**Kick-off memo: right below-elbow myoelectric arm**

We sell upper-limb prostheses through prosthetic clinics, and they keep asking for one complete right arm for adults who have lost a hand: socket, forearm, wrist and a five-fingered hand worked by muscle signals. Plan for 100 a year.

What it must do:
- Grip with 36 N between thumb and two fingers, and 26 N between thumb and the side of the index finger.
- Carry a 45 kg bag on four hooked fingers, arm hanging, drawing no current.
- Close the fingers in 1.5 s or less, unloaded.
- A finger knocked on its back gives way by at least 35° and comes back unharmed.
- The wearer's other hand may set the thumb's position and the wrist. The hand must turn without end, tilt at least 25° each way and stay where it is put.
- The hand comes off without tools.
- One charge lasts 14 hours and 600 grips.

Limits:
- 1,300 g in all.
- Hand no more than 220 mm long and 100 mm across the knuckles.
- No more than 105 mm across at the elbow, to pass a jacket sleeve.

Fit: each limb is scanned by the clinic. For the first fitting, the limb ends 100 mm behind the wrist's mounting face. The wrist mounts in the trade's 45 mm size.

Use: daily wear with dust and crumbs, no immersion. Skin contact to ISO 10993. The wearer needs an off button within reach. Clinics must adjust thresholds without opening the arm, and change the battery themselves.

Money: works cost of €7,000 an arm, and no more than €25,000 of tooling for the whole product.

We have our own machining, assembly and electronics benches. Local suppliers offer forging, plating, plastic and rubber moulding, sheet work, extrusion, heat treatment, 3D printing, springs, gears, casting and painting.

## Design

**What a day's use asks of a finger**

In the three-finger grip each finger gives 18 N. The effective lever from knuckle to pad, with the coupled joint, is 94 mm, so the knuckle needs 1.7 N m. The bag is worse. It weighs 441 N, or 110 N a finger. In the crook, 40 mm from the knuckle, that makes up to 4.4 N m, held without current. So the hand must hold over twice what it drives.

**Where the motors go**

Motors in the forearm with cords to the fingers would lighten the hand. But the cords would have to cross a wrist that turns without end and comes apart. So each finger gets its own motor in the palm, lying behind its knuckle.

The knuckles stand about 22 mm apart. Motors of 12 mm leave room for the two bars that join knuckles to wrist. Motors of 16 mm would leave 6 mm between index and middle, and the bar there is itself 6 mm thick.

**Holding 45 kg with no current**

A gearmotor on the knuckle would need a brake, and its small teeth would carry the 4.4 N m. A lead screw does both jobs. The greased M4 x 0.7 screw takes 0.36 N mm for each newton, where a frictionless one would take 0.11. At 31% efficiency it cannot be driven backwards.

A brass nut on this screw pulls a bronze link on an 8 mm crank. With the knuckle bent 60°, the bag's lever is 35 mm and the crank's 7 mm, so the screw's thrust bearing takes 110 x 35 / 7 = 550 N of its rated 640 N. A 6 mm crank, with its link to scale, would make it 733 N. At 70° the 8 mm crank's lever falls to 5.8 mm, and the thrust would reach about 710 N. So the controller, which counts each screw's turns from its home, stops every knuckle at 60°. That costs the tight fist.

At 1.75 A the motor gives 4.1 x 1.75 = 7.2 N mm. Through 16:1 at 80% and the screw, that is 255 N, or 2.04 N m at the knuckle against 1.7 needed. A 12:1 gearhead would give only 1.5 N m; 35:1 would take 1.7 s to close.

The knuckle turns in two flanged ball bearings, 4 x 9 x 4 mm. Under the bag they carry 550 - 110 = 440 N, against 450 N for the pair.

**Fingers that curl and give way**

A second motor for each middle joint has no room and no budget. Instead, a stainless cross link from the knuckle post bends the outer segment as the knuckle closes. The last joint is a fixed bend of 25°.

The nut only pulls. Its pin lies in a slot with 6 mm of travel, so a knocked finger folds by about 6 / 8 rad, or 43°. A spring at the middle joint opens it again.

The first segment is stainless 316, investment-cast. With the bag on fingers bent 60° and the hand tilted toward the palm, the link pulls about 630 N, and the 1.9 mm cheeks carry the crank pin at 630 / (2 x 1.9 x 3) = 55 MPa. The outer segments are PA12 with rubber pads. The bag belongs in the crook, not on the tips.

**A thumb against two fingers**

The thumb swings 68° by hand between two clicks. A sixth motor would add mass and cost for a movement that the other hand may make.

Its flexion uses the same screw drive inside the cast thumb, geared 35:1 on a 12 mm crank. At 0.85 A it gives 3.25 N m, or 32 N at 100 mm. In the three-finger grip the thumb closes first and its screw holds: 36 x 100 / 12 = 300 N, within the same thrust bearing's rating.

**A wrist that turns, tilts and lets go**

A bayonet would release by turning, the very movement that sets the hand. So twelve 5 mm balls hold the coupling in a hardened race and let it turn. On average the bag puts 441 / 12 = 37 N along the axis on each, or 64 N square to the 35° race. As it hangs to the palm's side of the wrist, some balls take several times that.

A sleeve backs the balls. Pushing in a small catch and swinging it 15° lines up the sleeve's flutes, the balls drop in, and the hand pulls off. Eight sprung balls in a ring of dimples hold the turn, at an estimated 2.2 N m.

Tilt is ±30° on a 5 mm pin, with three notches for a tapered tooth. The taper seats without play. Yoke and rotator are 7075 aluminium; race, sleeve and tooth plate are hardened 420 stainless. The coupling is of the same steel, hardened only at its dimples.

**Power between limb and wrist**

Cells beside the limb's thick end would bring the forearm to 42 + 38 + 21 + 3 = 104 mm across, almost all that the sleeve allows. Between the wrist housing and the socket's end there are 73 mm, enough for two round cells, 52 mm long in their sleeve. Their plug is reached through the frame's window.

A squeeze draws 4.3 A for 0.25 s, about 1.1 A s. I double that for opening and closing. Then 600 grips take 0.37 Ah, and 82 mA of electronics for 14 h takes 1.15 Ah, out of 2.2 Ah.

**One hundred arms and a tooling cap**

Every socket differs, so socket and frame are printed in nylon powder from the scan. The covers and outer segments could be injection moulded, but five moulds at some €6,000 each would break the €25,000 cap. They are printed too, which also allows undercut snaps.

Only the pads and the gaiter, the rubber skin over palm and thumb base, need rubber moulds. One first segment serves all four fingers, and one drive housing, screw and thrust ring serve all five drives. The wall thickness, 3 mm in socket and frame and 1.5 mm in the back cover, suits printing.

Chassis, spars, plate and the main wrist parts are milled or turned. The links are laser-cut and their eyes reamed. Gearmotors, bearings, plungers, slip ring, battery pack and switch are bought.

**Leads and signals**

Six 316 stainless electrodes read the muscles, against a seventh as reference: one group opens the hand, one pair closes it. An amplifier board and a power board sit in the forearm; the motor controller sits under the back cover. Its radio lets the clinic set thresholds with the arm closed.

Five slip rings carry supply, two signals and their reference. The supply lead dips behind the wrist pin to leave slack for tilting. The orange button cuts all drives. The hand's metal is left floating, so no current can pass through it to an electrode.

**Building it and getting back in**

The drives are screwed into the chassis before the spars close in beside them. Then come the fingers, from the middle one outward, the thumb, the board and the wrist plate. The wrist's plugs pass through before its pin goes in. Covers and gaiter go on last.

The gaiter snaps off and three screws free the covers, which opens the board. Finger pins are pressed in from the side, so the middle or ring finger comes out only after those between it and the hand's outer edge.

**Against the brief**

- Three-finger grip, 36 N: 43 N before friction and an estimated 36 N after it. No margin at rated current; to be tested. If it falls short, the fingers need a higher gear ratio, and knuckle bearings to match.
- Key grip, 26 N: 32 N before the nut's rub; to be tested.
- 45 kg bag: within the thrust and knuckle bearings' ratings with the hand straight, up to the 60° at which the controller stops the knuckles, if the fingers share it evenly, with 2% to spare at the knuckles. Missed at 60° with the hand tilted 30° toward the palm: the bag's lever grows to 40 mm, the thrust to 110 x 40 / 7 = 630 N and the knuckles' load to about 540 N. As a handle seldom loads four fingers alike, the thrust and knuckle bearings must grow before release to suit the tilted hand and the most loaded finger, whose share is to be measured; that may widen the palm. Tilted so, the bag also hangs 85 mm off the wrist pin and puts 441 x 0.085 = 37 N m on the tilt lock, or 3,300 N on its 3 mm tooth. That bends the tooth at about 1,400 MPa, roughly where hardened 420 yields, so the tooth must grow and the worst ball's load be worked out. The fingers, the wrist's balls and tilt lock, and the socket's hold on the elbow are to be tested under the bag.
- Closing: met by the four fingers, 70° in 0.8 s at 7.4 V and 1.0 s at 6 V. The thumb takes 1.8 s over its whole 45°; if the buyer counts it as a finger, it needs a faster drive.
- Knocked finger: the 43° of give is met; whether it survives knocks unharmed is to be tested.
- Wrist: endless turn, 30° of tilt and release without tools are met. Staying put is to be tested.
- Charge: 1.5 of 2.2 Ah by the sum above; to be tested.
- Mass: the budget is 1,100 g and I estimate about 60 g more. That leaves 140 g for the bigger bearings, the bigger tooth and the stronger socket joint; to be weighed again with them.
- Hand: met as drawn, about 192 mm long fully open and 87 mm across. The width is to be checked again with the bigger bearings.
- Elbow: met, about 90 mm.
- Limb gap and 45 mm mounting: met, as the socket's inside ends 99 mm behind the mounting face and the wrist housing is 45 mm across.
- Dust: an O-ring guards the wrist's balls and the gaiter covers the palm; to be tested. The arm is not watertight.
- Skin contact: to be tested.
- Off button and clinic settings: met, by the button on top of the forearm and the controller's radio.
- Battery change: to be tested. The socket must come off, by the electrodes' seven screws and eight more, to let the pack out.
- Cost and tooling: not costed; both must be priced before release, with the castings' moulds. Printed covers, shared drive parts and the hand-set thumb and wrist serve them.

Two more weak spots remain. At the current limit a hard squeeze may pass the knuckle bearings' static rating by a fifth. With the forearm level, the screws between frame and socket limit the load to an estimated 15 kg, and not for every day. A heavier crate could tear them out and fall, so before release this joint must be made stronger, at some cost in mass, and tested for what wearers lift with a bent elbow, which is still to be worked out. The model still lacks the bigger thrust and knuckle bearings, the bigger tooth and the stronger socket joint.

design.py (build123d, millimetres) builds the pieces and their assembly, and ends with product, the parts list, where each made piece names the folder of its shop programs. Its other words: bodies: what moves as one, the first standing still; joins: how the copies of a body hold; joints: a tree, each at 0 in the pose drawn; stops: copies that meet at the end of a range; loops: pins that close a linkage; couples: gears, screws, belts and cables; followers: pushed along until they touch; springs: their two ends; cables: drawn only; order: each copy with the way it comes from, and how far; show: about six seconds of the product at work; stands: false if it is held, hung or bolted down; mounted: what a wall, door or bench holds; bends: pressed aside as the other moves; carries: the load of its use; yearly: how many are made in a year; spec: the ratings, loads, sizes and flows of such a product; drives: what moves each axis; tools: tool points with their payload. Part 1 of 4:

FILE: design.py
"""Right below-elbow myoelectric arm: socket, windowed frame, turning and flexing wrist, and a hand with five lead-screw drives."""

import functools
import math
from bisect import bisect
from itertools import accumulate

from build123d import *


# ---------------------------------------------------------------- pose
AXIS_Z = 60.5  # height of the wrist axis
WRIST_ROLL = -40
MIDDLE_BEND = 19
THUMB_SWING, THUMB_FLEX = 0, 37
KNUCKLE_RANGE, THUMB_RANGE, SWING_TRAVEL, WRIST_FLEX = (-10, 60), (2, 47), 68, 30  # the controller stops the knuckles at 60, to spare the thrust bearings under the bag

# ---------------------------------------------------------------- forearm: x from the cuff's face toward the elbow
# rows: x, y0, y1, z0, z1, fullness, height of the widest line
FRAME_ROWS = [(0, -26, 26, -26, 26, 2, 0), (20, -27, 27, -28, 28, 2, 0), (48, -28, 28, -28, 30, 2, 1), (75, -30, 30, -30, 34, 2, 2), (105, -34, 34, -32, 39, 2, 4),
              (125, -36, 36, -34, 43, 2, 5), (150, -39, 39, -36, 46, 2, 5), (180, -41, 41, -38, 47, 2, 5), (210, -42, 42, -39, 49, 2, 5), (256, -44, 44, -40, 53, 2, 6)]
# The socket hangs on the elbow: its sprung wings close in by 12 behind the epicondyles, and its top curls over the olecranon.
SOCKET_ROWS = [(96, -24, 24, -15, 31, 2, 9), (135, -28, 28, -20, 34, 2, 7), (165, -34, 34, -28, 41, 2, 6), (186, -37, 37, -34, 43, 2, 5), (210, -38, 38, -35, 45, 2, 5),
               (230, -39.5, 39.5, -35, 47, 2, 6), (244, -37.5, 37.5, -34, 48.8, 2, 7), (256, -33.5, 33.5, -32, 53.5, 2, 8), (266, -31.5, 31.5, -30, 50.5, 2, 8), (276, -30.5, 30.5, -28, 43, 2, 8)]
SOCKET_DOME, FRAME_WALL, SOCKET_WALL, FRAME_ROUND, SOCKET_ROUND = 22, 3, 3, 1.5, 1.2
FRAME_SPINE = [0, 0.5, 2, 2.5, 2.5, 2.5, 1.5, 0, 0, 0]  # at each row, the top of the frame is so much thicker, inward
# edges: x, and the angle round the arm from the thumb side over the top
EDGE_Z = 4
NEAR_WINDOW = [(37, 46), (41, 55), (57, 59), (80, 61), (96, 65), (108, 70), (120, 65), (133, 62), (144, 66), (151, 77), (158, 90), (176, 90), (194, 85), (208, 78), (215, 68),
               (218, 55), (215, 42), (206, 30), (193, 13), (183, -7), (176, -21), (166, -26), (145, -31), (120, -35), (82, -37), (55, -36), (42, -34), (37, -24), (37, 0), (37, 26)]
TOP_WINDOW = [(72, 101), (76, 95), (82, 89), (89, 83), (95, 84), (100, 94), (98, 103), (88, 106), (77, 106)]
TOP_LEAN, TOP_ROUND = 65, 0.5  # it is cut through the spine from the thumb side, at this angle
FAR_WINDOW = [(133, 205), (137, 195), (148, 193), (160, 193), (172, 194), (180, 197), (183, 205), (180, 213), (172, 216), (160, 217), (148, 217), (137, 215)]  # over the flexors' electrodes
FRAME_EDGE = [(198, -90), (198, -55), (198, -31), (200, -13), (207, -1), (216, 4), (222, 11), (230, 23), (240, 32), (245, 44), (247, 60), (244, 76), (238, 90), (231, 99),
              (226, 109), (225, 119), (230, 130), (238, 141), (240, 155), (226, 172), (205, 188), (199, 210), (198, 240)]
SOCKET_EDGE = [(220, -90), (224, -57), (232, -39), (236, -25), (238, -14), (246, -12), (253, 7), (258, 27), (265, 46), (268, 65), (268, 90), (263, 108), (256, 125),
               (258, 145), (254, 170), (244, 192), (234, 215), (224, 240)]
EXTENSOR_STUDS = [(190, 64), (150, 60), (170, 41), (190, 22), (152, 18)]  # a reference between two poles of two studs each: they open the hand
FLEXOR_STUDS = [(172, 205), (148, 207)]  # this pair closes it
ELECTRODES = EXTENSOR_STUDS + FLEXOR_STUDS
REAR_SCREWS = [(216, 18), (189, -47), (217, 108), (212, 165), (189, 262)]
FRONT_SCREWS, POST_FOOT, POST_TAPER = [(118, 130), (118, 180), (120, 230)], 16, 25  # on posts round the socket's end, so that the two rows take the hand's load as a couple
ELECTRODE_D, ELECTRODE_DOME, ELECTRODE_RIM, ELECTRODE_SHANK, ELECTRODE_FLATS, ELECTRODE_SEAT, ELECTRODE_TOP, TAG_L = 10, 2.5, 0.8, 6, 5, 0.5, 0.3, 6.5
FRAME_SCREW_D, SCREW_PAD_D, SCREW_PAD_T, SCREW_SINK, SOCKET_BOSS, INSERT_L = 3, 10, 4, 1.1, 6, 4
BUTTON_AT, BUTTON_L, BUTTON_W, BUTTON_H, BUTTON_GAP, BUTTON_PUSH = (131, 92), 27, 17, 3.5, 0.6, 1
POD_DEPTH, POD_WALL, SWITCH_SIDE, SWITCH_H, STEM_D, STEM_H = 7.2, 1.2, 8, 3.2, 3, 3.3
JACK_AT, JACK_PAD_D, JACK_SEAT = (32, 180), 15, (-4.5, -1)
CUFF_L = 22
PACK_X, PACK_Y, PACK_L, PACK_T, PACK_H, PACK_R = 42, 1, 52, 21, 41, 4
FOAM_SIDE, FOAM_T = 12, 3  # the socket's end squeezes this pad by a third and holds the pack in its cradle
CRADLE_WALL, CRADLE_L, CRADLE_SCREW_Z, CRADLE_LEG_D, CRADLE_PLAY, CRADLE_RIM = 1.5, 46, 13, 8, 0.3, -4
HOOP_X, HOOP_W, HOOP_T, GUIDE_AT, GUIDE_D = 71, 5, 2, (-6.5, 22.5), 3.2  # the curved bracket over the pack, and its eye for the lead of the switch
ARM_BOARD_X, ARM_BOARD_Y, ARM_BOARD_Z, ARM_BOARD_ENDS, ARM_BOARD_W, BOARD_T = 39, -15.5, -6, (-5, 62), 21, 1.2
ARM_BOARD_HOLES = [(13, -4.5), (42, -4.5)]
# sockets of a board: x and y of the mouth, and the way that it faces
POWER_SOCKETS = {"battery": (2.4, 10, 90), "charger": (-4.5, -3, 180), "switch": (26, 10, 90), "wrist": (35, 10, 90), "signals": (46, 10, 90), "amplifier": (61.5, -1, 0)}
AMP_SOCKETS = {"electrodes": (16, -10.5, -90), "supply": (30, -10.5, -90)}
HAND_SOCKETS = {"thumb": (21.5, 21.4, 180), "sensor": (21.5, 11.5, 180), "supply": (21.5, 1.2, 180), "ring": (21.5, -12.5, 180), "signals": (21.5, -24, 180), "index": (39, 25, 90),
                "middle": (37.5, 10, 180), "little": (36, -29.5, -90), "key": (43, -3.5, 0)}
AMP_AT, AMP_L, AMP_W, AMP_HOLES = (102, 0, -25), 44, 22, [(10, 0), (34, 0)]

# ---------------------------------------------------------------- wrist: z from the cuff's face toward the hand; its inside
HOUSING_D, COLLAR_D, COLLAR_T, HOUSING_BORE, HOUSING_FLOOR, HOUSING_END, HOUSING_FLAT = 45, 47, 1, 34, -17.2, -23, 21.5  # 45 mm lamination ring
BALLS, BALL_D, BALL_Z, BALL_HOLE = 12, 5, -10.5, 5.1
BALL_MOUTH, STAKE_PITCH, STAKE_DEPTH, STAKE_L, LUG_DEPTH = 4.4, 6, 0.4, 1.2, 0.8  # a forked chisel stakes two lugs into each hole's mouth, so that the balls stay in when the hand is off
RACE_D, RACE_PRESS, RACE_END, RACE_ANGLE, BALL_ROOM = 38, 0.06, -10, 35, (36.2, -13.2)
FLUTE_D, FLUTE_DEPTH, FLUTE_END = 6, 1.2, -7.5  # the balls drop into these when the lock sleeve is turned half a pitch
SLEEVE_D, SLEEVE_END, SLEEVE_PLAY, SLEEVE_WAIST, SLEEVE_RECESS = 25.94, -15.5, 0.1, (15, -3), (20, 6)  # end play under the yoke; diameter and end of the waist, diameter and depth of the recess
SLEEVE_POCKETS, POCKET_R, POCKET_D, POCKET_DEPTH = 8, 9.5, 5, 5.5
RELEASE_AT, RELEASE_TURN = -120, 180 / BALLS
CATCH_T, CATCH_PLAY, CATCH_FLOOR, CATCH_TRAVEL = 3, 0.2, -2, 1.6
CATCH_HEEL, CATCH_BACK, CATCH_NOSE, CATCH_TIP = 9.6, 11.3, 14.2, 24  # radii; the nose stands 1.2 deep in a notch of the coupling
CATCH_SPRING_AT, CATCH_SPRING_D, CATCH_SPRING_COILS, CATCH_SPRING_FREE = (5.3, 1.6), 3, 6, 8.3  # radius and height of its seat
COUPLING_D, COUPLING_BORE, COUPLING_LIP, COUPLING_END, WRIST_D, FLANGE_Z = 33.94, 26, 22, -17, 38, (1.2, 4)
FACE_D, FACE_RIM = 46, 0.8  # the coupling's black flange is the collar's face, and covers the race
SEAL_Z, SEAL_ROOT, SEAL_CORD, SEAL_GROOVE = -4, 31.5, 1.5, 2  # squeezed 17%: it keeps grit out of the ball race; the arm is not watertight
CLICKS, CLICK_R, CLICK_D, PLUNGER_CLICKS = 20, 14.8, 2, (2, 4, 6, 8, 12, 14, 16, 18)
PLUNGER_D, PLUNGER_L, PLUNGER_BALL, PLUNGER_STROKE = 4, 9, 2.5, 0.8
COAX_D, COAX_L, COAX_PIN, COAX_THREAD, SLEEVE_HOLE = 12, 15, 5, 8, 9
RING_TOP, WRIST_PIN_Z, WRIST_PIN_D, WRIST_PIN_L, HAND_BASE, ROTATOR_W, ROTATOR_R = 9, 17, 5, 30, 25, 14, 12.8
BARREL_D, BARREL_COVE, RING_ROUND = 31, 1.5, 1  # the ears of the yoke and the rotator between them make one round barrel
EAR_R, WRIST_PIN_SEAT, WRIST_PIN_RUN = 5.3, WRIST_PIN_D - 0.02, WRIST_PIN_D + 0.03
RING_SCREWS, RING_SINK, RING_DOWELS, DOWEL_DEPTH = [(sx * 14.5, sy * 3.9) for sx in (1, -1) for sy in (1, -1)], 0.1, [(15, 0), (-15, 0)], 3
RING_WINDOW, SPRING_X, SPRING_END, SPRING_D, SPRING_WIRE, SPRING_COILS, SPRING_FREE = 22.4, (2.1, -2.1), -17.5, 4, 0.35, 5, 10.2
LOCK_T, LOCK_W, LOCK_PLAY, LOCK_BAR, LOCK_FRONT, LOCK_TAB, TAB_W, LOCK_WINDOW, LOCK_GAP, LOCK_TRAVEL = 3, 21.5, 0.05, -11, 13.5, 23, 5, 16.5, 0.6, 3.3
TOOTH_W, TOOTH_L, TOOTH_TAPER, NOTCH_R, NOTCH_DEPTH = 3, 3, 5, 8.8, 3.4  # the taper seats without play, and is too flat to be thrown out
ROTATOR_FLANGE_T, SHOULDER_R = 2.5, 2.6
ROTATOR_SCREWS, ROTATOR_DOWELS = [(sx * 6.5, sy * 10.4) for sx in (1, -1) for sy in (1, -1)], [(13, 0), (-13, 0)]
WIRE_SLOT_L, WIRE_SLOT_W = 18, 5.2

# ---------------------------------------------------------------- palm: x from its base to the fingers, y to the thumb, z to the back
PALM_ROWS = [(0, -22, 22.5, -17.5, 17.5, (2.3, 2.3), 4), (6, -31, 28, -19, 20, (2.4, 2.4), 4), (14, -38.5, 33, -20, 22, (2.5, 2.5), 4), (24, -42, 36, -19.5, 23, (2.6, 2.6), 4),
             (42, -44, 38, -17.5, 23, (2.8, 2.8), 4), (70, -47, 38, -13, 23, (3.6, 3.5), 4), (92, -47, 38, -13, 23, (3.6, 3.5), 4)]
SKIN, SEAM_Z, STRAP = 1.5, 9, 11
SEAM = [(87.5, 40), (83, -10), (73.5, -49)]  # where the covers meet the knuckle chassis
PALM_COVER_WALL, PALM_COVER_X, PALM_COVER_RIM, THUMB_OPENING, CORE_ROOM = 1.3, 7, 5.5, (61, -2), (69.4, 80.2)  # its sides end short of the chassis's core
KEY_GRIP_ROOM = (90, 21)  # it is open beyond this y, where the thumb closes in the key grip
# A barbed flap along each side of the gaiter snaps into a channel of the back cover. Sections: depth inside the cover's wall, and z
FLAPS = {1: (36, 78), -1: (26, 68)}  # side, and from x to x
FLAP = [(-0.7, 6), (1.3, 6), (1.3, 11), (2.1, 11), (2.1, 11.4), (0.9, 13), (0.15, 13), (0.15, 8.6), (-0.7, 8.6)]
FLAP_CHANNEL = [(-0.6, 13.3), (2.3, 13.3), (2.3, 10.9), (1.4, 10.9), (1.4, 10), (2.2, 9.1), (3.3, 9.1), (3.3, 14.3), (-0.6, 14.3)]
# Its barbed front lip snaps between the chassis and a sill of the palm cover. Sections: distance behind the seam, and z
FRONT_LIP, FRONT_LIP_Y = [(0.3, -13), (1.7, -13), (1.7, -8.3), (2.5, -8.3), (2.5, -7.9), (1.4, -6.7), (0.3, -6.7)], (-31, 20)
SILL_GAP, SILL_W, SILL_Z = 1.8, 3, -8.4
KEY_AT, KEY_L, KEY_W, KEY_T, TAIL_X, TAIL_W = (57, -4.5), 25, 16, 0.8, -8, 5
RIBS, RIB_CENTRE, RIB_R, RIB_PITCH, RIB_W, RIB_H, RIB_FADE = 6, (20, 30), 42, 4, 2, 0.6, 3
# The gaiter runs on as one smooth web round the thumb's base. Sections from inside the palm outward: (x, z) at the heel, (x, z) on the web, y0, y1, fullness
WEB_ROWS = [((5, 0), (72, -1), -20, 35.5, 2.4), ((2, -10), (68, -9), -13, 35.5, 2.6), ((1, -20), (62, -16), -5, 34.5, 2.8), ((1.5, -30), (58.5, -22), -0.5, 33, 2.8),
            ((3.5, -40), (55.5, -27), 0.5, 32, 3), ((7.5, -49), (53.5, -31.5), 1, 32, 3.1), ((17, -54.5), (52.5, -35.5), 1.5, 32, 2.9), ((27, -59.5), (53, -39.5), 2.5, 30.5, 2.7)]
WEB_DRAFT, WEB_STEPS = 1, 23
SLEEVE_X, SLEEVE_GAP, SLEEVE_BEAD = (32, 35), 0.05, 2.4  # it ends in a bead that hugs the thumb between these places along it
SLEEVE_GROOVE, SLEEVE_PLAY, SLEEVE_GRIP = 1.2, 0.15, 0.6  # the bead sits in a groove of the thumb, stretched by 6%
BEAD_W, BEAD_H, TONGUE_GAP = 3.5, 1, 0.15  # bead on the gaiter's front edge, whose three tongues lie in the chassis's notches
SIDE_NOTCH = (83, 27)  # beyond this x and y, a lug under the chassis's core shows in a notch of the gaiter
CUFF_EDGE = [(0.4, -14), (3, -2)]  # x and z: the gaiter's rear edge runs forward from the heel, and bares the rim of the wrist plate
GRIP_X, GRIP_L, GRIP_W = 56, 32, 9  # raised panel on the thumb
# knuckle pivots: x, y, z, fan
KNUCKLES = {"index": (100, 27, 10, 0), "middle": (100, 5, 10, 0), "ring": (98.5, -17, 10, -3), "little": (90, -37, 8, -6)}
INTEGRAL, BLOCKED = ("index", "middle"), ("ring", "little")
CHASSIS_FACE, CHASSIS_BACK, CORE_Y, CORE_Z, CHASSIS_GRIP = -9, -19.5, (-42, 33), (-6.5, 15.5), 3.5
FACE_STEPS, STEP_R = {"ring": 12.8, "little": 13.5}, 4.2
BACK_STEPS = {"middle": (-16, 60), "ring": (-10.5, 30), "little": (-20, 40)}  # seats of the drives: edge and width
CHASSIS_LIP, NOTCHES, NOTCH_W = 2, (16, -6, -25), 6  # under the drives the face steps back to a lip along the seam, notched at these y
POST_W, POST_R, POST_TOP, POST_NOSE, POST_CROWN, LINK_SLOT, SLOT_FLOOR = 10, 5.4, 9.5, 3, 3, 2.8, 1
CLEVIS_SLOT, CLEVIS_SLOT_END, POST_RAMP = 4.4, (-6.2, -2.7), -4.4  # the slot also clears the nut's nose when the finger is open
POST_STEP, BLOCK_SCREW_Z, BLOCK_DOWEL_Z, BLOCK_DOWEL_SEAT = (-3.9, -3.3), 4.8, 0, 3.3
PLATE_T, PLATE_INSET, PLATE_GRIP, SPAR_SEAT, SEAT_PLAY = 4, 2.3, 1.5, 1, 0.05  # the spars stand in channels of plate and chassis
WIRE_HOLE_AT, WIRE_HOLE = (1.5, 3.5), (11, 5)  # it passes the wrist's plugs
SPAR_Z, SPAR_SCREW_Z, THUMB_SPAR, PALM_SPAR, SPAR_WINDOW = (-5, 11), (-1, 7), (16, 6), (-4, 5), (44, 28)  # y and thickness of each
SPAR_THREAD, PAD_THREAD, BLOCK_THREAD, RING_THREAD, ELECTRODE_THREAD = 5.3, 4.5, 4.3, 3.8, 4.4  # depths of blind threads
SPAR_SCREWS = [(y, z) for y in (THUMB_SPAR[0], PALM_SPAR[0]) for z in SPAR_SCREW_Z]
COVER_SCREWS = [(17, PALM_SPAR[0]), (66.5, PALM_SPAR[0]), (66.5, THUMB_SPAR[0])]
HAND_BOARD_X, HAND_BOARD_Y, BOARD_POST, BOARD_PAD, BOARD_R = (21, 63), (-30, 27), 1.5, 5, 1
HAND_BOARD_HOLES = [(32.5, PALM_SPAR[0]), (59, PALM_SPAR[0]), (59, THUMB_SPAR[0])]

# ---------------------------------------------------------------- fingers: x from the knuckle pivot to the tip
FIRST_L, FINGER_W, FORK_W, ROOT_R, EAR_TIP_R, WEB_Z, WEB_X = 36, 16, 12.2, 5.4, 4.4, 3, (14.5, 29.5)
FORK_X, WAIST_W, WAIST_X, MIDDLE_FORK_W, MIDDLE_FORK_X = 10, 10.2, (16, 21), 11.6, 25
FIRST_ROWS = [(-7, -8.2, 8.2, -40, 6.6, (8, 8), -1), (5, -8.2, 8.2, -40, 6.2, (7, 8), -1), (20, -7, 7, -40, 4.8, (3.2, 8), -1), (33, -8.2, 8.2, -40, 5.4, (7, 8), -1), (42, -8.2, 8.2, -40, 5.4, (8, 8), -1)]
BELLY = [(30, -6.5), (21, -9.6), (12, -10.6)]
CRANK_R, CRANK_ANGLE, CRANK_BOSS, CLEVIS_L, CLEVIS_SAG = 8, -55, 3.1, 10, 1
LINK_ROOT, HEEL_R, HEEL_ANGLE, HEEL_BOSS, LINK_T, LINK_W, LINK_HOOK, EYE_WALL = (5.5, 4.5), 6.8, -33, 3.4, 2.5, 3, (4.5, 2.9), 1.3
PIVOT_D, KNUCKLE_PIN_D, PIVOT_PRESS, PIVOT_HEAD, PIVOT_HEAD_T, PIVOT_CENTRE = 3, 4, 0.02, 5, 0.7, 1.6
PIN_D, PIN_RUN, PIN_TIGHT, PIVOT_RUN, PIVOT_TIGHT = 2, 2.03, 1.98, 3.03, 2.98
NYLON_PIN, NYLON_PIVOT = (2.96, 2.98), (3.1, 3.15)  # holes in the outer segments: as sintered, and as reamed
BEARING_D, BEARING_W, BEARING_FLANGE, BEARING_FLANGE_T = 9, 4, 10.3, 1  # F684ZZ
BEARING_SEAT, KNUCKLE_PLAY = BEARING_D - 0.01, 0.02  # the pin slides through the inner rings, so that no pressing force passes the balls
TONGUE_W, TONGUE_R = 11.2, 4.2
OUTERS = {"Outer segment": (27, 3), "Long outer segment": (34, -7), "Short outer segment": (19, 17)}  # length to the fixed bend, droop
TIP_BEND, PAD_AT, SPINE_W, SPINE_H, LIP_X = 25, (7, -1.5), 6, 0.7, (2.5, 4)
TIP_ROWS = [(-6, -6.6, 6.6, -6, 6.4, 2.6, 0), (2, -6.8, 6.8, -6.2, 6.4, 2.6, 0), (9, -6.2, 6.2, -5.9, 4.8, 2.4, 0), (23, -4.7, 4.7, -4.4, 3.2, 2.2, 0)]
COIL_R, COIL_WIRE, COIL_TURNS, COIL_PITCH, COIL_LEG, COIL_PRELOAD, COIL_POCKET = 3.35, 0.7, 9, 0.72, 9, 110, 7.6
COIL_RISE, COIL_DIP, ARBOR_D, ARBOR_BORE, ARBOR_L = -6.3, 20, 5.6, 3.1, 7.3  # slopes of its legs in the first and the outer segment; the arbor that it winds on

# ---------------------------------------------------------------- linear drive: z toward the nut, from the pivot that it turns
DRIVE_OFFSET, DRIVE_NOSE, DRIVE_END, DRIVE_D, NOSE_D, DRIVE_THREAD, DRIVE_BORE = 8, -8.5, -46.5, 12, 9, (10, 0.75), 6.5
DRIVE_THREAD_Z, DRIVE_CORE, HOME_Z, COLLAR_BORE = -13, 9.2, -21, 7.1  # the nut's collar homes on the step between the two bores
THRUST_Z, THRUST_D, THRUST_W, THRUST_WASHER, THRUST_SEAT, END_PLAY = -34.5, 9, 4, 1.2, 9.03, 0.05  # F4-9M
SCREW_D, SCREW_LEAD, SCREW_TIP, JOURNAL_D, SCREW_COLLAR, SCREW_COLLAR_T, SCREW_TAIL, TANG_W, TANG_L = 4, 0.7, -18.2, 3.98, 8, 1.5, 4.96, 1.5, 2.5
RELIEF_W, RELIEF_DEPTH = 0.5, 0.1  # grooves clear the corners, so that the thrust bearing and the thrust ring seat flat
FLATS, FLAT_Z, FLAT_L = 10, CHASSIS_BACK - 3.5, 3  # for the spanner
MOTOR_D, MOTOR_END, MOTOR_THREAD, MOTOR_NOSE, MOTOR_SHAFT = 12, -76.5, (10, 0.5), 3.5, 3
NUT_D, NUT_COLLAR, NUT_THREAD, NUT_FRONT, NUT_L, THUMB_NUT_FRONT, THUMB_NUT_L = 6.45, 7, 16.2, 2.5, 18.5, 3.5, 26
FOLD, CLEVIS_SWING, NUT_FORK, NUT_FORK_END = 6, 25, 2.7, -9  # a finger's nut only pulls: the clevis pin runs back in a slot when the finger is knocked

# ---------------------------------------------------------------- thumb: x from its pivot to the tip, z to its gripping side
SWING_AT, SWING_ARM, THUMB_PIVOT_X, THUMB_CRANK, THUMB_LUG_R, THUMB_LUG_W, THUMB_FORK_W = (16, -16), 26, 14, 12, 5.5, 9, 10.8
BUSH_BORE, BUSH_D, BUSH_L, BUSH_FLANGE, BUSH_FLANGE_T = 4.04, 5.5, 4, 9.5, 0.75  # flanged plain bush 4 x 5.5 x 4, as pressed in
HUB_X, HUB_R, LUG_L, LUG_R, FORK_DEPTH, SLOT_ANGLE, SLOT_R = (9, 22), 6, 4.8, 3.5, -7.5, 18, (11.8, 13.9)  # the slot stands square to the drive where the thumb grips
STOP_T, STOP_H, STOP_R, STOP_LAP = 3, 9.8, 1.6, 1.8  # two ears of the hub end the swing on the flanks of a step of the spar
CAM_X, CAM_R, CAM_LEAD, GROOVE_W, GROOVE_R = 12.2, 10, 22, 4.2, 2.3  # the detent's cam
DETENT_X, DETENT_D, DETENT_L, DETENT_BALL, DETENT_STROKE, DETENT_BOSS = 17, 8, 16, 5, 1.5, 12
SENSOR_R, SENSOR_D, SENSOR_L, MAGNET_D, MAGNET_T = 5, 3, 12, 2, 1
THUMB_ROWS = [(14, -9.2, 9.2, -0.8, 20.8, 2.9, 10), (22, -9.7, 9.7, -1.1, 21.5, 2.8, 10), (33, -10, 10, -1.8, 22, 2.6, 10), (45, -10, 10, -2.6, 21.4, 2.6, 10), (57, -9.4, 9.4, -0.6, 20.8, 2.6, 10),
              (69, -8.8, 8.8, 1.6, 20.8, 2.8, 11), (79.5, -8.6, 8.6, 2.2, 22, 3, 11)]
THUMB_DRIVE_X, THUMB_BORE, THUMB_PIN_X, SPIGOT_X, THUMB_TIP_BEND = -3.3, 12.7, 76.5, 73.7, 38
DRIVE_NUT, DRIVE_NUT_T = 12, 2  # it draws the thumb's drive onto its seat, so that the drive and its lead go in without turning
THUMB_TIP_ROWS = [(-8, -8.4, 8.4, -8, 8, 3, 0), (3, -8.6, 8.6, -8.4, 8.2, 2.7, 0), (9, -8.4, 8.4, -8.1, 8.4, 2.3, 0), (22, -7.6, 7.6, -7, 7.4, 2.2, 0)]
THUMB_HEEL_ROWS = [(78.5, -7.6, 7.6, 2.3, 16, 3, 10), (81.5, -6, 6, 2.6, 14, 2.6, 9), (84, -3.5, 3.5, 3.2, 12, 2.3, 8)]  # the point on the back of the tip's joint
THUMB_LEAD, THUMB_LEAD_D, LEAD_SLEEVE_Y = (23, 6), 8, (6.5, 10.5)  # the way of the lead and its plug
SPOT_FACE_D, SPOT_FACE = 12, 0.5  # the bushes' flanges lie on these
CHANNEL_D, CHANNEL_Z = 6, 6.3  # drilled for the lead, under the drive
CAP_X, PEG_D, PEG_L = 10, 8, 8


# ---------------------------------------------------------------- sculpted bodies


def section(x, y0, y1, z0, z1, n, mid, slope, side):
    """The outline across X at x: y0 to y1 wide at height mid, z0 to z1 high. n: 2 an ellipse, 3 full, 6 nearly square; (above, below) if they differ. Both halves lean in from mid by slope, the draft."""
    y, half, edges = (y0 + y1) / 2, (y1 - y0) / 2, []
    for high, power in zip((z1 - mid, z0 - mid), n if isinstance(n, tuple) else (n, n)):
        if abs(high) < 1e-6:
            edges.append(Edge.make_line((x, y1, mid), (x, y0, mid)))
            continue
        lean = min(slope * abs(high), 0.6 * half)
        turns = [k * math.pi / 400 for k in range(401)]
        rise = [abs(math.sin(t)) ** (2 / power) if 0 < k < 400 else 0 for k, t in enumerate(turns)]
        fine = [Vector(x, y + (half - lean * r) * math.copysign(abs(math.cos(t)) ** (2 / power), math.cos(t)), mid + high * r) for t, r in zip(turns, rise)]
        run = [0, *accumulate((b - a).length for a, b in zip(fine, fine[1:]))]
        spots = [(bisect(run, s := run[-1] * k / 12) - 1, s) for k in range(1, 12)]
        points = [fine[0], *(fine[i] + (fine[i + 1] - fine[i]) * ((s - run[i]) / (run[i + 1] - run[i])) for i, s in spots), fine[-1]]
        ways = [Vector(0, -lean, way * high).normalized() * (run[-1] / 12) for way in (1, -1)]
        edges.append(Edge.make_spline(points, ways, parameters=list(range(13)), scale=False))
    return Wire([edges[side < 0], Edge.make_line((x, y0, mid), (x, y1, mid))] if side else edges)


def rounded(s, depth, how):
    """Rows that close the end s over depth: a "dome", a barrel about "y" or "z" (which narrows at its tip, for draft), or "flat" with an edge of that radius."""
    x, y0, y1, z0, z1, n, mid = s
    y, out = (y0 + y1) / 2, []
    for f in (0.12, 0.2, 0.3, 0.4, 0.5, 0.6, 0.7, 0.8, 0.87, 0.93, 0.97, 0.99, 1):
        fy, fz = {"dome": (f, f), "y": (1, f), "z": (f, 1 - (1 - f) ** 4 * 1.3), "flat": (1, 1)}[how]
        edge = abs(depth) * (1 - f) * (how == "flat")
        out.append((x + depth * (1 - math.sqrt(1 - f * f)), y + (y0 - y) * fy + edge, y + (y1 - y) * fy - edge, mid + (z0 - mid) * fz + edge, mid + (z1 - mid) * fz - edge, n, mid))
    return out


def even(rows):
    """Rows at even steps, on curves that pass through the given ones and never overshoot them: a loft through uneven sections bulges."""
    flat = [(*r[:5], *(r[5] if isinstance(r[5], tuple) else (r[5], r[5])), r[6]) for r in rows]
    steps = [math.hypot(b[0] - a[0], max(abs(v - u) for u, v in zip(a[1:5], b[1:5]))) for a, b in zip(flat, flat[1:])]
    rates = [[(v - u) / h for u, v in zip(a, b)] for a, b, h in zip(flat, flat[1:], steps)]
    slopes = [rates[0], *([2 * p * q / (p + q) if p * q > 0 else 0 for p, q in zip(a, b)] for a, b in zip(rates, rates[1:])), rates[-1]]
    out, count = [], min(max(round(sum(steps) / 15), 20), 40)
    for i in range(count):
        s, k = i * sum(steps) / (count - 1), 0
        while k < len(steps) - 1 and s > steps[k]:
            s, k = s - steps[k], k + 1
        t, h = s / steps[k], steps[k]
        r = [(1 + 2 * t) * (1 - t) ** 2 * a + t * (1 - t) ** 2 * h * p + t * t * (3 - 2 * t) * b + t * t * (t - 1) * h * q for a, b, p, q in zip(flat[k], flat[k + 1], slopes[k], slopes[k + 1])]
        out.append((*r[:5], (r[5], r[6]), r[7]))
    return out


def laid(rows, wall, start, end, past):
    rows = [(*r[:5], r[5] if len(r) > 5 else 2.5, r[6] if len(r) > 6 else (r[3] + r[4]) / 2) for r in rows]
    if wall:
        slope = lambda k, i: (rows[min(k + 1, len(rows) - 1)][i] - rows[max(k - 1, 0)][i]) / (rows[min(k + 1, len(rows) - 1)][0] - rows[max(k - 1, 0)][0])
        rows = [(r[0], *(r[i] + wall * math.hypot(1, slope(k, i)) * (1 if i % 2 else -1) for i in range(1, 5)), *r[5:]) for k, r in enumerate(rows)]
    for way, how in ((1, start), (-1, end)):
        first, rest = (rows[0], rows[1:]) if way > 0 else (rows[-1], rows[-2::-1])
        first = (first[0] + way * (wall if how else -past * bool(wall)), *first[1:])
        rows = ((rounded(first, way * max(how[0] - wall, 1), how[1]) if how else [first]) + rest)[::way]
    return even(rows)


def body(rows, wall=0.0, start=None, end=None, side=0, past=1.0, draft=1.5, at=Plane.XY):
    """A smooth solid along X through rows (x, y0, y1, z0, z1, n, mid); n and mid may be left off; mid = z0 (a flat bottom) is for solid bodies with square or dome ends only.
    start, end: (depth, "dome", "y", "z" or "flat") closes that end inside the first or last x, round or with an edge radius, and the next row lies further in than depth; None cuts it square and leaves it open.
    With wall: the room inside, which runs past an open end. side: 1 or -1 gives only what lies above or below mid; a room then reaches 1 past it, so that a half shell is the one less the other. at: where X, Y and Z lie."""
    rows = [(*r[:6], r[6] - side * bool(wall)) for r in laid(rows, wall, start, end, past)]
    near = [(rows[max(k - 1, 0)], rows[min(k + 1, len(rows) - 1)]) for k in range(len(rows))]
    steep = [min(math.hypot(1, max(abs(b[1] - a[1]), abs(b[2] - a[2])) / (b[0] - a[0])), 4) for a, b in near]
    return Solid.make_loft([at * section(*r, math.tan(math.radians(draft)) * s, side) for r, s in zip(rows, steep)])


def grown(rows, by):
    return [(x, y0 - by, y1 + by, z0 - by, z1 + by, *rest) for x, y0, y1, z0, z1, *rest in rows]


def box(x, y, z):
    """The block between three pairs of bounds."""
    return Solid.make_box(x[1] - x[0], y[1] - y[0], z[1] - z[0], Plane(origin=(x[0], y[0], z[0])))


def rod(d, start, end):
    way = Vector(end) - Vector(start)
    return Solid.make_cylinder(d / 2, way.length, Plane(origin=start, z_dir=way))


def drilled(d, start, end):
    """A blind hole with the drill's 118 degree point."""
    point = Plane(origin=end, z_dir=Vector(end) - Vector(start))
    return rod(d, start, end) + Solid.make_cone(d / 2, 0, d / 2 / math.tan(math.radians(59)), point)


def tapped(d, pitch, start, way, depth):
    """A blind thread, with its core drilled two pitches deeper."""
    return rod(d, start, Vector(start) + Vector(way) * depth) + drilled(d - pitch, start, Vector(start) + Vector(way) * (depth + 2 * pitch))


def polar(r, angle):
    return r * math.cos(math.radians(angle)), r * math.sin(math.radians(angle))


def revolved(profile):
    """A turned piece from its half section, (diameter, z) all round."""
    with BuildPart() as piece:
        with BuildSketch(Plane.XZ):
            Polygon(*[(d / 2, z) for d, z in profile], align=None)
        revolve(axis=Axis.Z)
    return piece.part


def belt(circles):
    """The outline round circles (centre, radius), taken anticlockwise."""
    lines = []
    for (a, ra), (b, rb) in zip(circles, circles[1:] + circles[:1]):
        out = math.degrees(math.atan2(b[1] - a[1], b[0] - a[0]) - math.acos((ra - rb) / math.dist(a, b)))
        lines.append((Vector(a) + Vector(polar(ra, out)), Vector(b) + Vector(polar(rb, out))))
    with BuildSketch() as outline:
        Polygon(*[p for line in lines for p in line], align=None)
        for centre, r in circles:
            with Locations(centre):
                Circle(r)
    return outline.sketch


def row_at(rows, x):
    k = min(bisect([r[0] for r in rows], x), len(rows) - 1)
    a, b = rows[k - 1], rows[k]
    mix = lambda u, v: tuple(map(mix, u, v)) if isinstance(u, tuple) else u + (v - u) * (x - a[0]) / (b[0] - a[0])
    return mix(a, b)


def skin_point(rows, x, angle):
    """Where the ray at x and angle leaves the forearm body of these rows."""
    _, _, half, z0, z1, _, mid = row_at(laid(rows, 0, None, None, 0), x)
    c, s = polar(1, angle)
    high = z1 - mid if s > 0 else mid - z0
    a, b, e = (c / half) ** 2 + (s / high) ** 2, s * (EDGE_Z - mid) / high**2, ((EDGE_Z - mid) / high) ** 2 - 1
    r = (math.sqrt(b * b - a * e) - b) / a
    return Vector(x, -c * r, EDGE_Z + s * r)


def on_skin(rows, x, angle):
    """A place on the skin: z points out of it, x along the arm."""
    along = skin_point(rows, x + 4, angle) - skin_point(rows, x - 4, angle)
    across = skin_point(rows, x, angle + 4) - skin_point(rows, x, angle - 4)
    return Plane(origin=skin_point(rows, x, angle), x_dir=along, z_dir=along.cross(across)).location


def trimmed(shell, edge):
    """The shell cut square through its wall along a closed edge."""
    inner, outer = (Edge.make_spline([Vector(x, -polar(r, a)[0], EDGE_Z + polar(r, a)[1]) for x, a in edge], periodic=True,
                                     parameters=[0, *accumulate(math.hypot(q[0] - p[0], 0.65 * ((q[1] - p[1] + 180) % 360 - 180)) for p, q in zip(edge, edge[1:] + edge[:1]))]) for r in (15, 65))
    return max(shell.split(Face.make_surface_from_curves(inner, outer), keep=Keep.ALL), key=lambda s: s.volume)


def top_opening():
    lean = Vector(0, *polar(1, 180 - TOP_LEAN))
    plane = Plane(origin=skin_point(FRAME_ROWS, *TOP_WINDOW[0]) + 9 * lean, z_dir=lean)
    rim = Edge.make_spline([skin_point(FRAME_ROWS, *spot).project_to_plane(plane) for spot in TOP_WINDOW], periodic=True)
    return Solid.extrude(Face(Wire([rim])), -19 * lean)


def rim_of(faces):
    """The edges round a patch of faces."""
    edges = [edge for face in faces for edge in face.edges()]
    return [edge for edge in edges if sum(edge.is_same(other) for other in edges) == 1]


# ---------------------------------------------------------------- where things lie
ARM = Pos(0, 0, AXIS_Z)
CUFF = ARM * Rot(0, 0, 180) * Rot(0, 90, 0)
WRIST = CUFF * Rot(0, 0, 180 - WRIST_ROLL)
HAND = WRIST * Pos(0, 0, HAND_BASE) * Rot(0, 0, 180) * Rot(0, -90, 0)
ALONG_X, ALONG_Y = Rot(0, 90, 0), Rot(-90, 0, 0)  # turn a piece's z axis to x or y
KNUCKLE = {name: Pos(x, y, z) * Rot(0, 0, fan) for name, (x, y, z, fan) in KNUCKLES.items()}
KNUCKLE_PLAN = {name: Pos(x, y) * Rot(0, 0, fan) for name, (x, y, _, fan) in KNUCKLES.items()}
OUTER = Pos(FIRST_L, 0, 0) * Rot(0, MIDDLE_BEND, 0)
DRIVE = Pos(0, 0, -DRIVE_OFFSET) * ALONG_X
CRANK, HEEL = polar(CRANK_R, CRANK_ANGLE), polar(HEEL_R, HEEL_ANGLE)
HEEL_AT = tuple(Vector(FIRST_L, 0) + polar(HEEL_R, HEEL_ANGLE - MIDDLE_BEND))[:2]
LINK_L = math.dist(LINK_ROOT, HEEL_AT)
SWING = Pos(0, *SWING_AT) * Rot(THUMB_SWING, 0, 0)
THUMB = SWING * Pos(THUMB_PIVOT_X, 0, -SWING_ARM) * Rot(0, THUMB_FLEX, 0)
THUMB_DRIVE = Pos(THUMB_DRIVE_X, 0, THUMB_CRANK) * Rot(0, -90, 0)
THUMB_TIP = Pos(THUMB_ROWS[-1][0], 0, THUMB_CRANK + 1.5) * Rot(0, -THUMB_TIP_BEND, 0)
LEAD_SLEEVE = Pos(THUMB_LEAD[0], 0, THUMB_LEAD[1]) * ALONG_Y
THUMB_SEAT = THUMB_DRIVE_X - CHASSIS_BACK
SWING_ENDS = (THUMB_SWING, THUMB_SWING + SWING_TRAVEL)
AMP = Pos(*AMP_AT)
SPAR_END = KNUCKLES["index"][0] + CHASSIS_BACK + SPAR_SEAT
BUTTON = on_skin(FRAME_ROWS, *BUTTON_AT)
JACK = on_skin(FRAME_ROWS, *JACK_AT)
STUDS = [on_skin(SOCKET_ROWS, *at) for at in ELECTRODES]
FIXINGS = [on_skin(FRAME_ROWS, *at) for at in REAR_SCREWS + FRONT_SCREWS]
PLUNGER_AT = [polar(CLICK_R, 360 * k / CLICKS) for k in PLUNGER_CLICKS]
HOUSING_HOLES = [*[(x, y, PLUNGER_D) for x, y in PLUNGER_AT], (CRADLE_SCREW_Z, 0, 3), (-CRADLE_SCREW_Z, 0, 3)]
ARM_BOARD = Pos(ARM_BOARD_X, ARM_BOARD_Y, ARM_BOARD_Z) * Rot(90, 0, 0)
BOARD_FIXINGS = [place * Pos(*hole) for place, holes in ((ARM_BOARD, ARM_BOARD_HOLES), (AMP, AMP_HOLES)) for hole in holes]
KEY = Pos(*KEY_AT, PALM_ROWS[-1][4] - KEY_T)


def on_cam(angle):
    """Centre of the groove in the thumb bracket's cam that faces the detent at this swing, as (y, z)."""
    return polar(math.sqrt(CAM_R**2 - GROOVE_W**2 / 4) + math.sqrt(GROOVE_R**2 - GROOVE_W**2 / 4), 90 - angle)


def nut_at(knuckle):
    """Place of a finger nut's pin at a knuckle angle."""
    x, z = polar(CRANK_R, CRANK_ANGLE - knuckle)
    return x - math.sqrt(CLEVIS_L**2 - (z + DRIVE_OFFSET) ** 2)


def thumb_nut_at(flex):
    return THUMB_CRANK * math.tan(math.radians(SLOT_ANGLE - flex))


def between(a, b):
    """Place of a flat link whose eyes lie at a and b of a finger's middle plane."""
    return Pos(a[0], 0, a[1]) * Rot(90, 0, 0) * Rot(0, 0, math.degrees(math.atan2(b[1] - a[1], b[0] - a[0]))) * Pos(0, 0, -LINK_T / 2)


def tip_of(name):
    length, droop = OUTERS[name]
    return Pos(length, 0, -2.5 - (length - 8) * math.tan(math.radians(droop))) * Rot(0, TIP_BEND + droop, 0)


# ---------------------------------------------------------------- forearm


def make_frame():
    with BuildPart() as frame:
        room = [(*row[:4], row[4] - spine, *row[5:]) for row, spine in zip(FRAME_ROWS, FRAME_SPINE)]
        shell = body(FRAME_ROWS, draft=0) - body(room, FRAME_WALL, draft=0)
        add(functools.reduce(trimmed, (FRAME_EDGE, NEAR_WINDOW, FAR_WINDOW), shell))
        skin = frame.faces().sort_by(SortBy.AREA)[-2:]
        fillet([edge for edge in rim_of(skin) if edge.center().X > 1], FRAME_ROUND)
        add(top_opening(), mode=Mode.SUBTRACT)
        fillet(frame.edges(Select.LAST).filter_by(GeomType.BSPLINE), TOP_ROUND)
        with BuildSketch(Plane.YZ):  # seat of the wrist housing, with its glue line
            Circle(FRAME_ROWS[0][2] - 0.6)
            Circle(HOUSING_D / 2 + 0.15, mode=Mode.SUBTRACT)
            with Locations((0, -HOUSING_FLAT - 0.15)):  # its flat clocks the housing
                Rectangle(16, 2, align=(Align.CENTER, Align.MAX))
        extrude(amount=CUFF_L)
        chamfer(frame.faces().sort_by(Axis.X)[0].edges(), 0.8)
        with BuildSketch(Plane(BUTTON).offset(-POD_DEPTH - POD_WALL)):  # pod of the power switch
            Ellipse(BUTTON_L / 2 + BUTTON_GAP + POD_WALL, BUTTON_W / 2 + BUTTON_GAP + POD_WALL)
        extrude(amount=POD_DEPTH + POD_WALL - 2)
        with BuildSketch(Plane(BUTTON).offset(-POD_DEPTH + 1)):
            Ellipse(BUTTON_L / 2 + BUTTON_GAP, BUTTON_W / 2 + BUTTON_GAP)
        extrude(amount=2 * POD_DEPTH, mode=Mode.SUBTRACT)
        with BuildSketch(Plane(BUTTON).offset(-POD_DEPTH)):
            Rectangle(SWITCH_SIDE + 0.3, SWITCH_SIDE + 0.3)
        extrude(amount=2, mode=Mode.SUBTRACT)
        add(BUTTON * rod(3, (-SWITCH_SIDE / 2, 0, -POD_DEPTH + 1.6), (-BUTTON_L / 2 - 4, 0, -POD_DEPTH + 1.6)), mode=Mode.SUBTRACT)  # way of its lead
        add(JACK * rod(JACK_PAD_D, (0, 0, JACK_SEAT[0]), (0, 0, -2)))
        add([JACK * rod(8.3, (0, 0, -8), (0, 0, 1)), JACK * rod(10.6, (0, 0, JACK_SEAT[1]), (0, 0, 2))], mode=Mode.SUBTRACT)
        add([place * rod(SCREW_PAD_D, (0, 0, -SCREW_PAD_T), (0, 0, -2)) for place in FIXINGS])
        add([place * rod(2 * SCREW_PAD_D, (0, 0, -2 * SCREW_PAD_T), (0, 0, -SCREW_PAD_T)) for place in FIXINGS[len(REAR_SCREWS):]], mode=Mode.SUBTRACT)  # seats of the socket's posts
        with Locations(*[place * Pos(0, 0, 0.5) for place in FIXINGS]):
            CounterBoreHole(FRAME_SCREW_D / 2 + 0.2, FRAME_SCREW_D + 0.1, SCREW_SINK + 0.5, 6)
    return frame.part

def make_socket():
    ends = dict(start=(SOCKET_DOME, "dome"), draft=0)
    with BuildPart() as socket:
        add(trimmed(body(SOCKET_ROWS, **ends) - body(SOCKET_ROWS, SOCKET_WALL, **ends), SOCKET_EDGE))
        brim = max(socket.faces(), key=lambda face: face.bounding_box().min.X)
        fillet([edge for edge in brim.edges() if edge.length > 2 * SOCKET_WALL], SOCKET_ROUND)
        add([place * rod(ELECTRODE_D + 1, (0, 0, -SOCKET_WALL - 2 * ELECTRODE_SEAT), (0, 0, ELECTRODE_SEAT)) for place in STUDS])
        keyed = rod(ELECTRODE_SHANK + 0.3, (0, 0, -6), (0, 0, 2)) & box((-9, 9), (-ELECTRODE_FLATS / 2 - 0.15, ELECTRODE_FLATS / 2 + 0.15), (-9, 9))
        add([place * keyed for place in STUDS], mode=Mode.SUBTRACT)
        seats = [place * Pos(0, 0, -SCREW_PAD_T) for place in FIXINGS]
        swell = Solid.make_cone(SCREW_PAD_D / 2, 3 * SCREW_PAD_D / 2, SOCKET_BOSS - 2, Plane.XY.offset(-SOCKET_BOSS))  # no edge bears on the stump
        post = Solid.make_cone(SCREW_PAD_D / 2 + POST_FOOT * math.tan(math.radians(POST_TAPER)), SCREW_PAD_D / 2, POST_FOOT, Plane.XY.offset(-POST_FOOT))
        rear, front, core = seats[:len(REAR_SCREWS)], seats[len(REAR_SCREWS):], body(SOCKET_ROWS, 1, **ends)
        add([seat * rod(SCREW_PAD_D, (0, 0, 1 - SOCKET_BOSS), (0, 0, 0)) for seat in rear])
        add([(seat * swell) & core for seat in rear])
        add([seat * post - core for seat in front])
        add([seat * rod(SCREW_PAD_D + 4, (0, 0, 0), (0, 0, 2)) for seat in seats], mode=Mode.SUBTRACT)
        add([seat * rod(FRAME_SCREW_D + 1, (0, 0, 1 - SOCKET_BOSS), (0, 0, 1)) for seat in seats], mode=Mode.SUBTRACT)  # for M3 inserts
    return socket.part


def make_button():
    with BuildPart() as button:
        for shrink, z in ((0, -BUTTON_H + 0.8), (0, -0.6), (1.2, 0.3), (4, 0.8)):
            with BuildSketch(Plane.XY.offset(z)):
                Ellipse(BUTTON_L / 2 - shrink, BUTTON_W / 2 - shrink)
        loft(ruled=True)
        add(rod(STEM_D + 0.3, (0, 0, -BUTTON_H), (0, 0, SWITCH_H + STEM_H - POD_DEPTH)), mode=Mode.SUBTRACT)
    return button.part


# ---------------------------------------------------------------- covers of the hand


@functools.cache
def palm(wall=0.0):
    return body(PALM_ROWS, wall, draft=0)


def sleeve_row(x, grow):
    return grown([row_at(laid(THUMB_ROWS, 0, None, None, 0), x)], SLEEVE_GAP + grow)[0]


@functools.cache
def web(wall=0.0):
    """The ball of the thumb, through sections that fan out from the palm to the thumb; with wall: the room inside."""
    x, y0, y1, z0, z1, (n, _), _ = sleeve_row(SLEEVE_X[0] + 0.3, (SKIN + SLEEVE_BEAD) / 2)
    rows = [*WEB_ROWS, (*(tuple((THUMB * Pos(x, 0, z)).position)[::2] for z in (z0, z1)), SWING_AT[0] + y0, SWING_AT[0] + y1, n)]
    run, outlines = [0, *accumulate(math.dist(a[0], b[0]) + math.dist(a[1], b[1]) + abs(a[2] - b[2]) / 2 for a, b in zip(rows, rows[1:]))], []
    rails = [Edge.make_spline([Vector(point) for point in points], parameters=run).geom_adaptor() for points in zip(*[((a[0], 0, a[1]), (b[0], 0, b[1]), rest) for a, b, *rest in rows])]
    for t in (run[-1] * k / WEB_STEPS for k in range(WEB_STEPS + 1)):
        (heel, front, (y0, y1, n)), (heel_way, front_way, flare) = [Vector(rail.Value(t)) for rail in rails], [Vector(rail.DN(t, 1)) for rail in rails]
        up = (front - heel).normalized()
        plane = Plane(origin=heel, x_dir=up.cross(Vector(0, 1, 0)), z_dir=(0, 1, 0))
        rise = (heel_way + front_way).dot(plane.x_dir) / 2
        slopes = [flare.X / rise, flare.Y / rise, *(way.dot(up) / way.dot(plane.x_dir) for way in (heel_way, front_way))]
        left, right, low, high = (wall * math.hypot(1, slope) for slope in slopes)
        outlines.append(plane * section(0, low, (front - heel).length - high, y0 + left, y1 - right, n, (y0 + y1) / 2, math.tan(math.radians(WEB_DRAFT)), 0))
    return Solid.make_loft(outlines)


def behind_seam(gap):
    with BuildPart() as room:
        with BuildSketch(Plane.XY.offset(-100)):
            with BuildLine():
                arc = ThreePointArc(*[(x - gap, y) for x, y in SEAM])
                Polyline(arc @ 1, (-20, SEAM[2][1]), (-20, SEAM[0][1]), arc @ 0)
            make_face()
        extrude(amount=200, dir=(0, 0, 1))
    return room.part


def along_sides(outline):
    """A strip of this section along the inside of each flank of the palm."""
    rows = laid(PALM_ROWS, SKIN, None, None, 1)

    def inside(x, side, depth, z):
        _, y0, y1, _, top, (power, _), mid = row_at(rows, x)
        return x, (y0 + y1) / 2 + side * ((y1 - y0) / 2 * (1 - ((z - mid) / (top - mid)) ** power) ** (1 / power) - depth), z

    return [Solid.make_loft([Wire.make_polygon([inside(x0 + (x1 - x0) * k / 7, side, *point) for point in outline]) for k in range(8)]) for side, (x0, x1) in FLAPS.items()]


def front_lip():
    seam = Edge.make_three_point_arc(*SEAM)
    with BuildPart() as lip:
        with BuildSketch(Plane(origin=seam.arc_center, x_dir=(-1, 0, 0), z_dir=(0, 1, 0))):
            Polygon(*[(seam.radius - behind, z) for behind, z in FRONT_LIP], align=None)
        revolve(axis=Axis(seam.arc_center, (0, 0, 1)))
        add(box((60, 99), FRONT_LIP_Y, (-20, 0)), mode=Mode.INTERSECT)
        add(palm(SKIN / 2), mode=Mode.INTERSECT)
    return lip.part


def make_back_cover():
    board_top = SPAR_Z[1] + 0.1
    with BuildPart() as cover:
        add(palm() - palm(SKIN))
        add(behind_seam(0.15) & box((STRAP + 0.1, 99), (-60, 60), (SEAM_Z + 0.1, 40)), mode=Mode.INTERSECT)
        add(along_sides(FLAP_CHANNEL))
        add([rod(6, (x, y, board_top - 0.1), (x, y, 30)) & palm(SKIN / 2) for x, y in COVER_SCREWS])
        add([rod(3, (x, y, board_top - 1), (x, y, board_top + 5)) for x, y in COVER_SCREWS], mode=Mode.SUBTRACT)  # for M2 inserts
        with BuildSketch(Plane(KEY).offset(-2.2)):  # seat of the programme key
            Ellipse(KEY_L / 2 + 2.5, KEY_W / 2 + 2.5)
        extrude(amount=2.1)
        with BuildSketch(Plane(KEY)):
            Ellipse(KEY_L / 2 + 0.3, KEY_W / 2 + 0.3)
        extrude(amount=3, mode=Mode.SUBTRACT)
        add(KEY * box((TAIL_X - 0.6, TAIL_X + 0.6), (-TAIL_W / 2 - 0.4, TAIL_W / 2 + 0.4), (-3, 1)), mode=Mode.SUBTRACT)  # way of its tail
    return cover.part


def side_notch(gap=0.0):
    x, y = (v - gap for v in SIDE_NOTCH)
    with BuildPart() as notch:
        with BuildSketch(Plane.XY.offset(CORE_Z[0] + gap)):
            Polygon((x, 60), (x, y), (x + 10, y - 10), (x + 10, 60), align=None)
        extrude(amount=-20)
    return notch.part


def make_palm_cover():
    outer = SKIN + 0.1
    with BuildPart() as cover:
        add(palm(outer) - palm(outer + PALM_COVER_WALL))
        with BuildSketch(Plane.XZ):  # its rim is lower at the wrist, to pass the motors
            x0, x1, low = PALM_COVER_X, SEAM[0][0], PALM_ROWS[0][6]
            Polygon((x0, -40), (x1, -40), (x1, PALM_COVER_RIM), (x0 + 24, PALM_COVER_RIM), (x0 + 11, -low), (x0, -low), align=None)
        extrude(amount=60, both=True, mode=Mode.INTERSECT)
        add((box((60, x1), FRONT_LIP_Y, (-20, SILL_Z)) - behind_seam(SILL_GAP + SILL_W)) & palm(outer + 0.5))
        add(behind_seam(SILL_GAP), mode=Mode.INTERSECT)
        add([box((x, 99), (y - 6, y + 6), (CORE_Z[0] - 0.3, 20)) for x, y in zip(CORE_ROOM, CORE_Y)], mode=Mode.SUBTRACT)
        with BuildSketch(Plane.XY.offset(-40)):  # the thumb swings here
            with Locations(THUMB_OPENING):
                RectangleRounded(80, 60, 8, align=(Align.MAX, Align.MIN))
            with Locations(KEY_GRIP_ROOM):
                Rectangle(80, 60, align=(Align.MAX, Align.MIN))
        extrude(amount=60, mode=Mode.SUBTRACT)
        add([rod(7.5, (x, y, -30), (x, y, SPAR_Z[0])) & palm(outer + 0.5) for x, y in COVER_SCREWS])
        add([rod(4.4, (x, y, -30), (x, y, SPAR_Z[0] - 1.5)) + rod(2.4, (x, y, -30), (x, y, 0)) for x, y in COVER_SCREWS], mode=Mode.SUBTRACT)
    return cover.part


def gaiter_edge():
    """All that the gaiter may fill: the palm side and the strap round the wrist."""
    heel, back = CUFF_EDGE
    with BuildPart() as room:
        with BuildSketch(Plane.XZ):
            Polygon((heel[0], -90), (99, -90), (99, SEAM_Z - 0.1), (STRAP - 0.1, SEAM_Z - 0.1), (STRAP - 0.1, 40), (back[0], 40), back, heel, align=None)
        extrude(amount=60, both=True)
        add(behind_seam(TONGUE_GAP), mode=Mode.INTERSECT)
        add(side_notch(TONGUE_GAP), mode=Mode.SUBTRACT)
    return room.part


@functools.cache
def ribbed_palm():
    with BuildPart() as ribs:  # across the palm, curved round the thumb's base
        with BuildSketch(Plane.XY.offset(-40)):
            with Locations(RIB_CENTRE):
                for k in reversed(range(RIBS)):
                    Circle(RIB_R + k * RIB_PITCH + RIB_W / 2)
                    Circle(RIB_R + k * RIB_PITCH - RIB_W / 2, mode=Mode.SUBTRACT)
            with Locations((RIB_CENTRE[0] + 4, 0)):
                Rectangle(70, 120, align=(Align.MIN, Align.CENTER), mode=Mode.INTERSECT)
        extrude(amount=38)
        add(body([(x, y0 + RIB_FADE / 3, y1 - RIB_FADE, z0 - RIB_H, *rest) for x, y0, y1, z0, *rest in PALM_ROWS], draft=0), mode=Mode.INTERSECT)  # they fade out toward the flanks
    bead = (body(grown(PALM_ROWS, BEAD_H), draft=0) & box((60, 99), (-60, 60), (-30, CORE_Z[0]))) - behind_seam(BEAD_W)
    return palm() + ribs.part + bead


def notches(gap=0.0):
    return [box((60, 99), (y - NOTCH_W / 2 + gap, y + NOTCH_W / 2 - gap), (-20, CORE_Z[0] - gap)) for y in NOTCHES]


def tongues():
    """They stand on the gaiter's front lip, and fill the notches of the chassis."""
    band = (behind_seam(-CHASSIS_LIP) - behind_seam(1)) & body(grown(PALM_ROWS, BEAD_H / 2), draft=0)
    return [band & notch for notch in notches(2 * TONGUE_GAP)]


def sleeve(grow=0.0, past=0.0):
    """The thumb where the gaiter's bead hugs it."""
    return Solid.make_loft([THUMB * section(*sleeve_row(x, grow), 0, 0) for x in (SLEEVE_X[0] - past, sum(SLEEVE_X) / 2, SLEEVE_X[1] + past)])


def make_gaiter():
    with BuildPart() as gaiter:
        add(ribbed_palm())
        add(web())
        add(sleeve(SLEEVE_BEAD))
        for room in (palm(SKIN), web(SKIN), sleeve(-SLEEVE_GROOVE - SLEEVE_GRIP, past=3)):
            add(room, mode=Mode.SUBTRACT)
        add(gaiter_edge(), mode=Mode.INTERSECT)
        add([*along_sides(FLAP), front_lip()])
        add(tongues())
    return gaiter.part


# ---------------------------------------------------------------- fingers


def first_outline():
    with BuildSketch() as side:
        add(belt([((0, 0), ROOT_R), (CRANK, CRANK_BOSS), ((FIRST_L, 0), EAR_TIP_R)]))
        with BuildLine():
            start, end = Vector(FIRST_L, 0) + polar(EAR_TIP_R, -68), Vector(CRANK) + polar(CRANK_BOSS, -112)
            Spline(start, *BELLY, end, tangents=(polar(1, -158), polar(1, 158)))
            Polyline(end, (0, 0), (FIRST_L, 0), start)
        make_face()
    return side.sketch


def first_blank():
    """The first segment as cast: a waisted channel, open to the palm, forked at both ends."""
    with BuildPart() as segment:
        for x, _, half, _, top, (fullness, _), mid in FIRST_ROWS:
            with BuildSketch(Plane.YZ.offset(x)):
                with Locations((0, top)):
                    outline = Rectangle(2 * half, 20, align=(Align.CENTER, Align.MAX))
                fillet(outline.vertices().group_by(Axis.Y)[-1], 13 / fullness)
        loft()
        extrude(Plane.XZ * first_outline(), FINGER_W / 2, both=True, mode=Mode.INTERSECT)
        add(first_channel(), mode=Mode.SUBTRACT)
        with BuildSketch():
            with Locations((WEB_X[0], 0)):
                RectangleRounded(30, FORK_W, 5.5, align=(Align.MAX, Align.CENTER))
            with Locations((WEB_X[1], 0)):
                RectangleRounded(30, MIDDLE_FORK_W, 2, align=(Align.MIN, Align.CENTER))
        extrude(amount=10, mode=Mode.SUBTRACT)
    return segment.part


def first_channel():
    with BuildPart() as channel:
        for x, width in ((-10, FORK_W), (FORK_X, FORK_W), *[(x, WAIST_W) for x in WAIST_X], (MIDDLE_FORK_X, MIDDLE_FORK_W), (FIRST_L + 10, MIDDLE_FORK_W)):
            with BuildSketch(Plane.YZ.offset(x)):
                with Locations((0, WEB_Z)):
                    RectangleRounded(width, 30, 2, align=(Align.CENTER, Align.MAX))
        loft(ruled=True)
    return channel.part


def make_first_segment():
    with BuildPart() as segment:
        add(first_blank())
        with BuildSketch(Plane.XZ):
            Circle(KNUCKLE_PIN_D / 2)
            with Locations((FIRST_L, 0)):
                Circle(PIVOT_D / 2)
            with Locations(CRANK):
                Circle(PIVOT_TIGHT / 2)
        extrude(amount=FINGER_W, both=True, mode=Mode.SUBTRACT)
    return segment.part


@functools.cache
def fingertip():
    return body(TIP_ROWS, start=(5, "dome"), end=(6, "dome"), draft=0)


def pad_room():
    return box((PAD_AT[0], 30), (-10, 10), (-10, PAD_AT[1]))
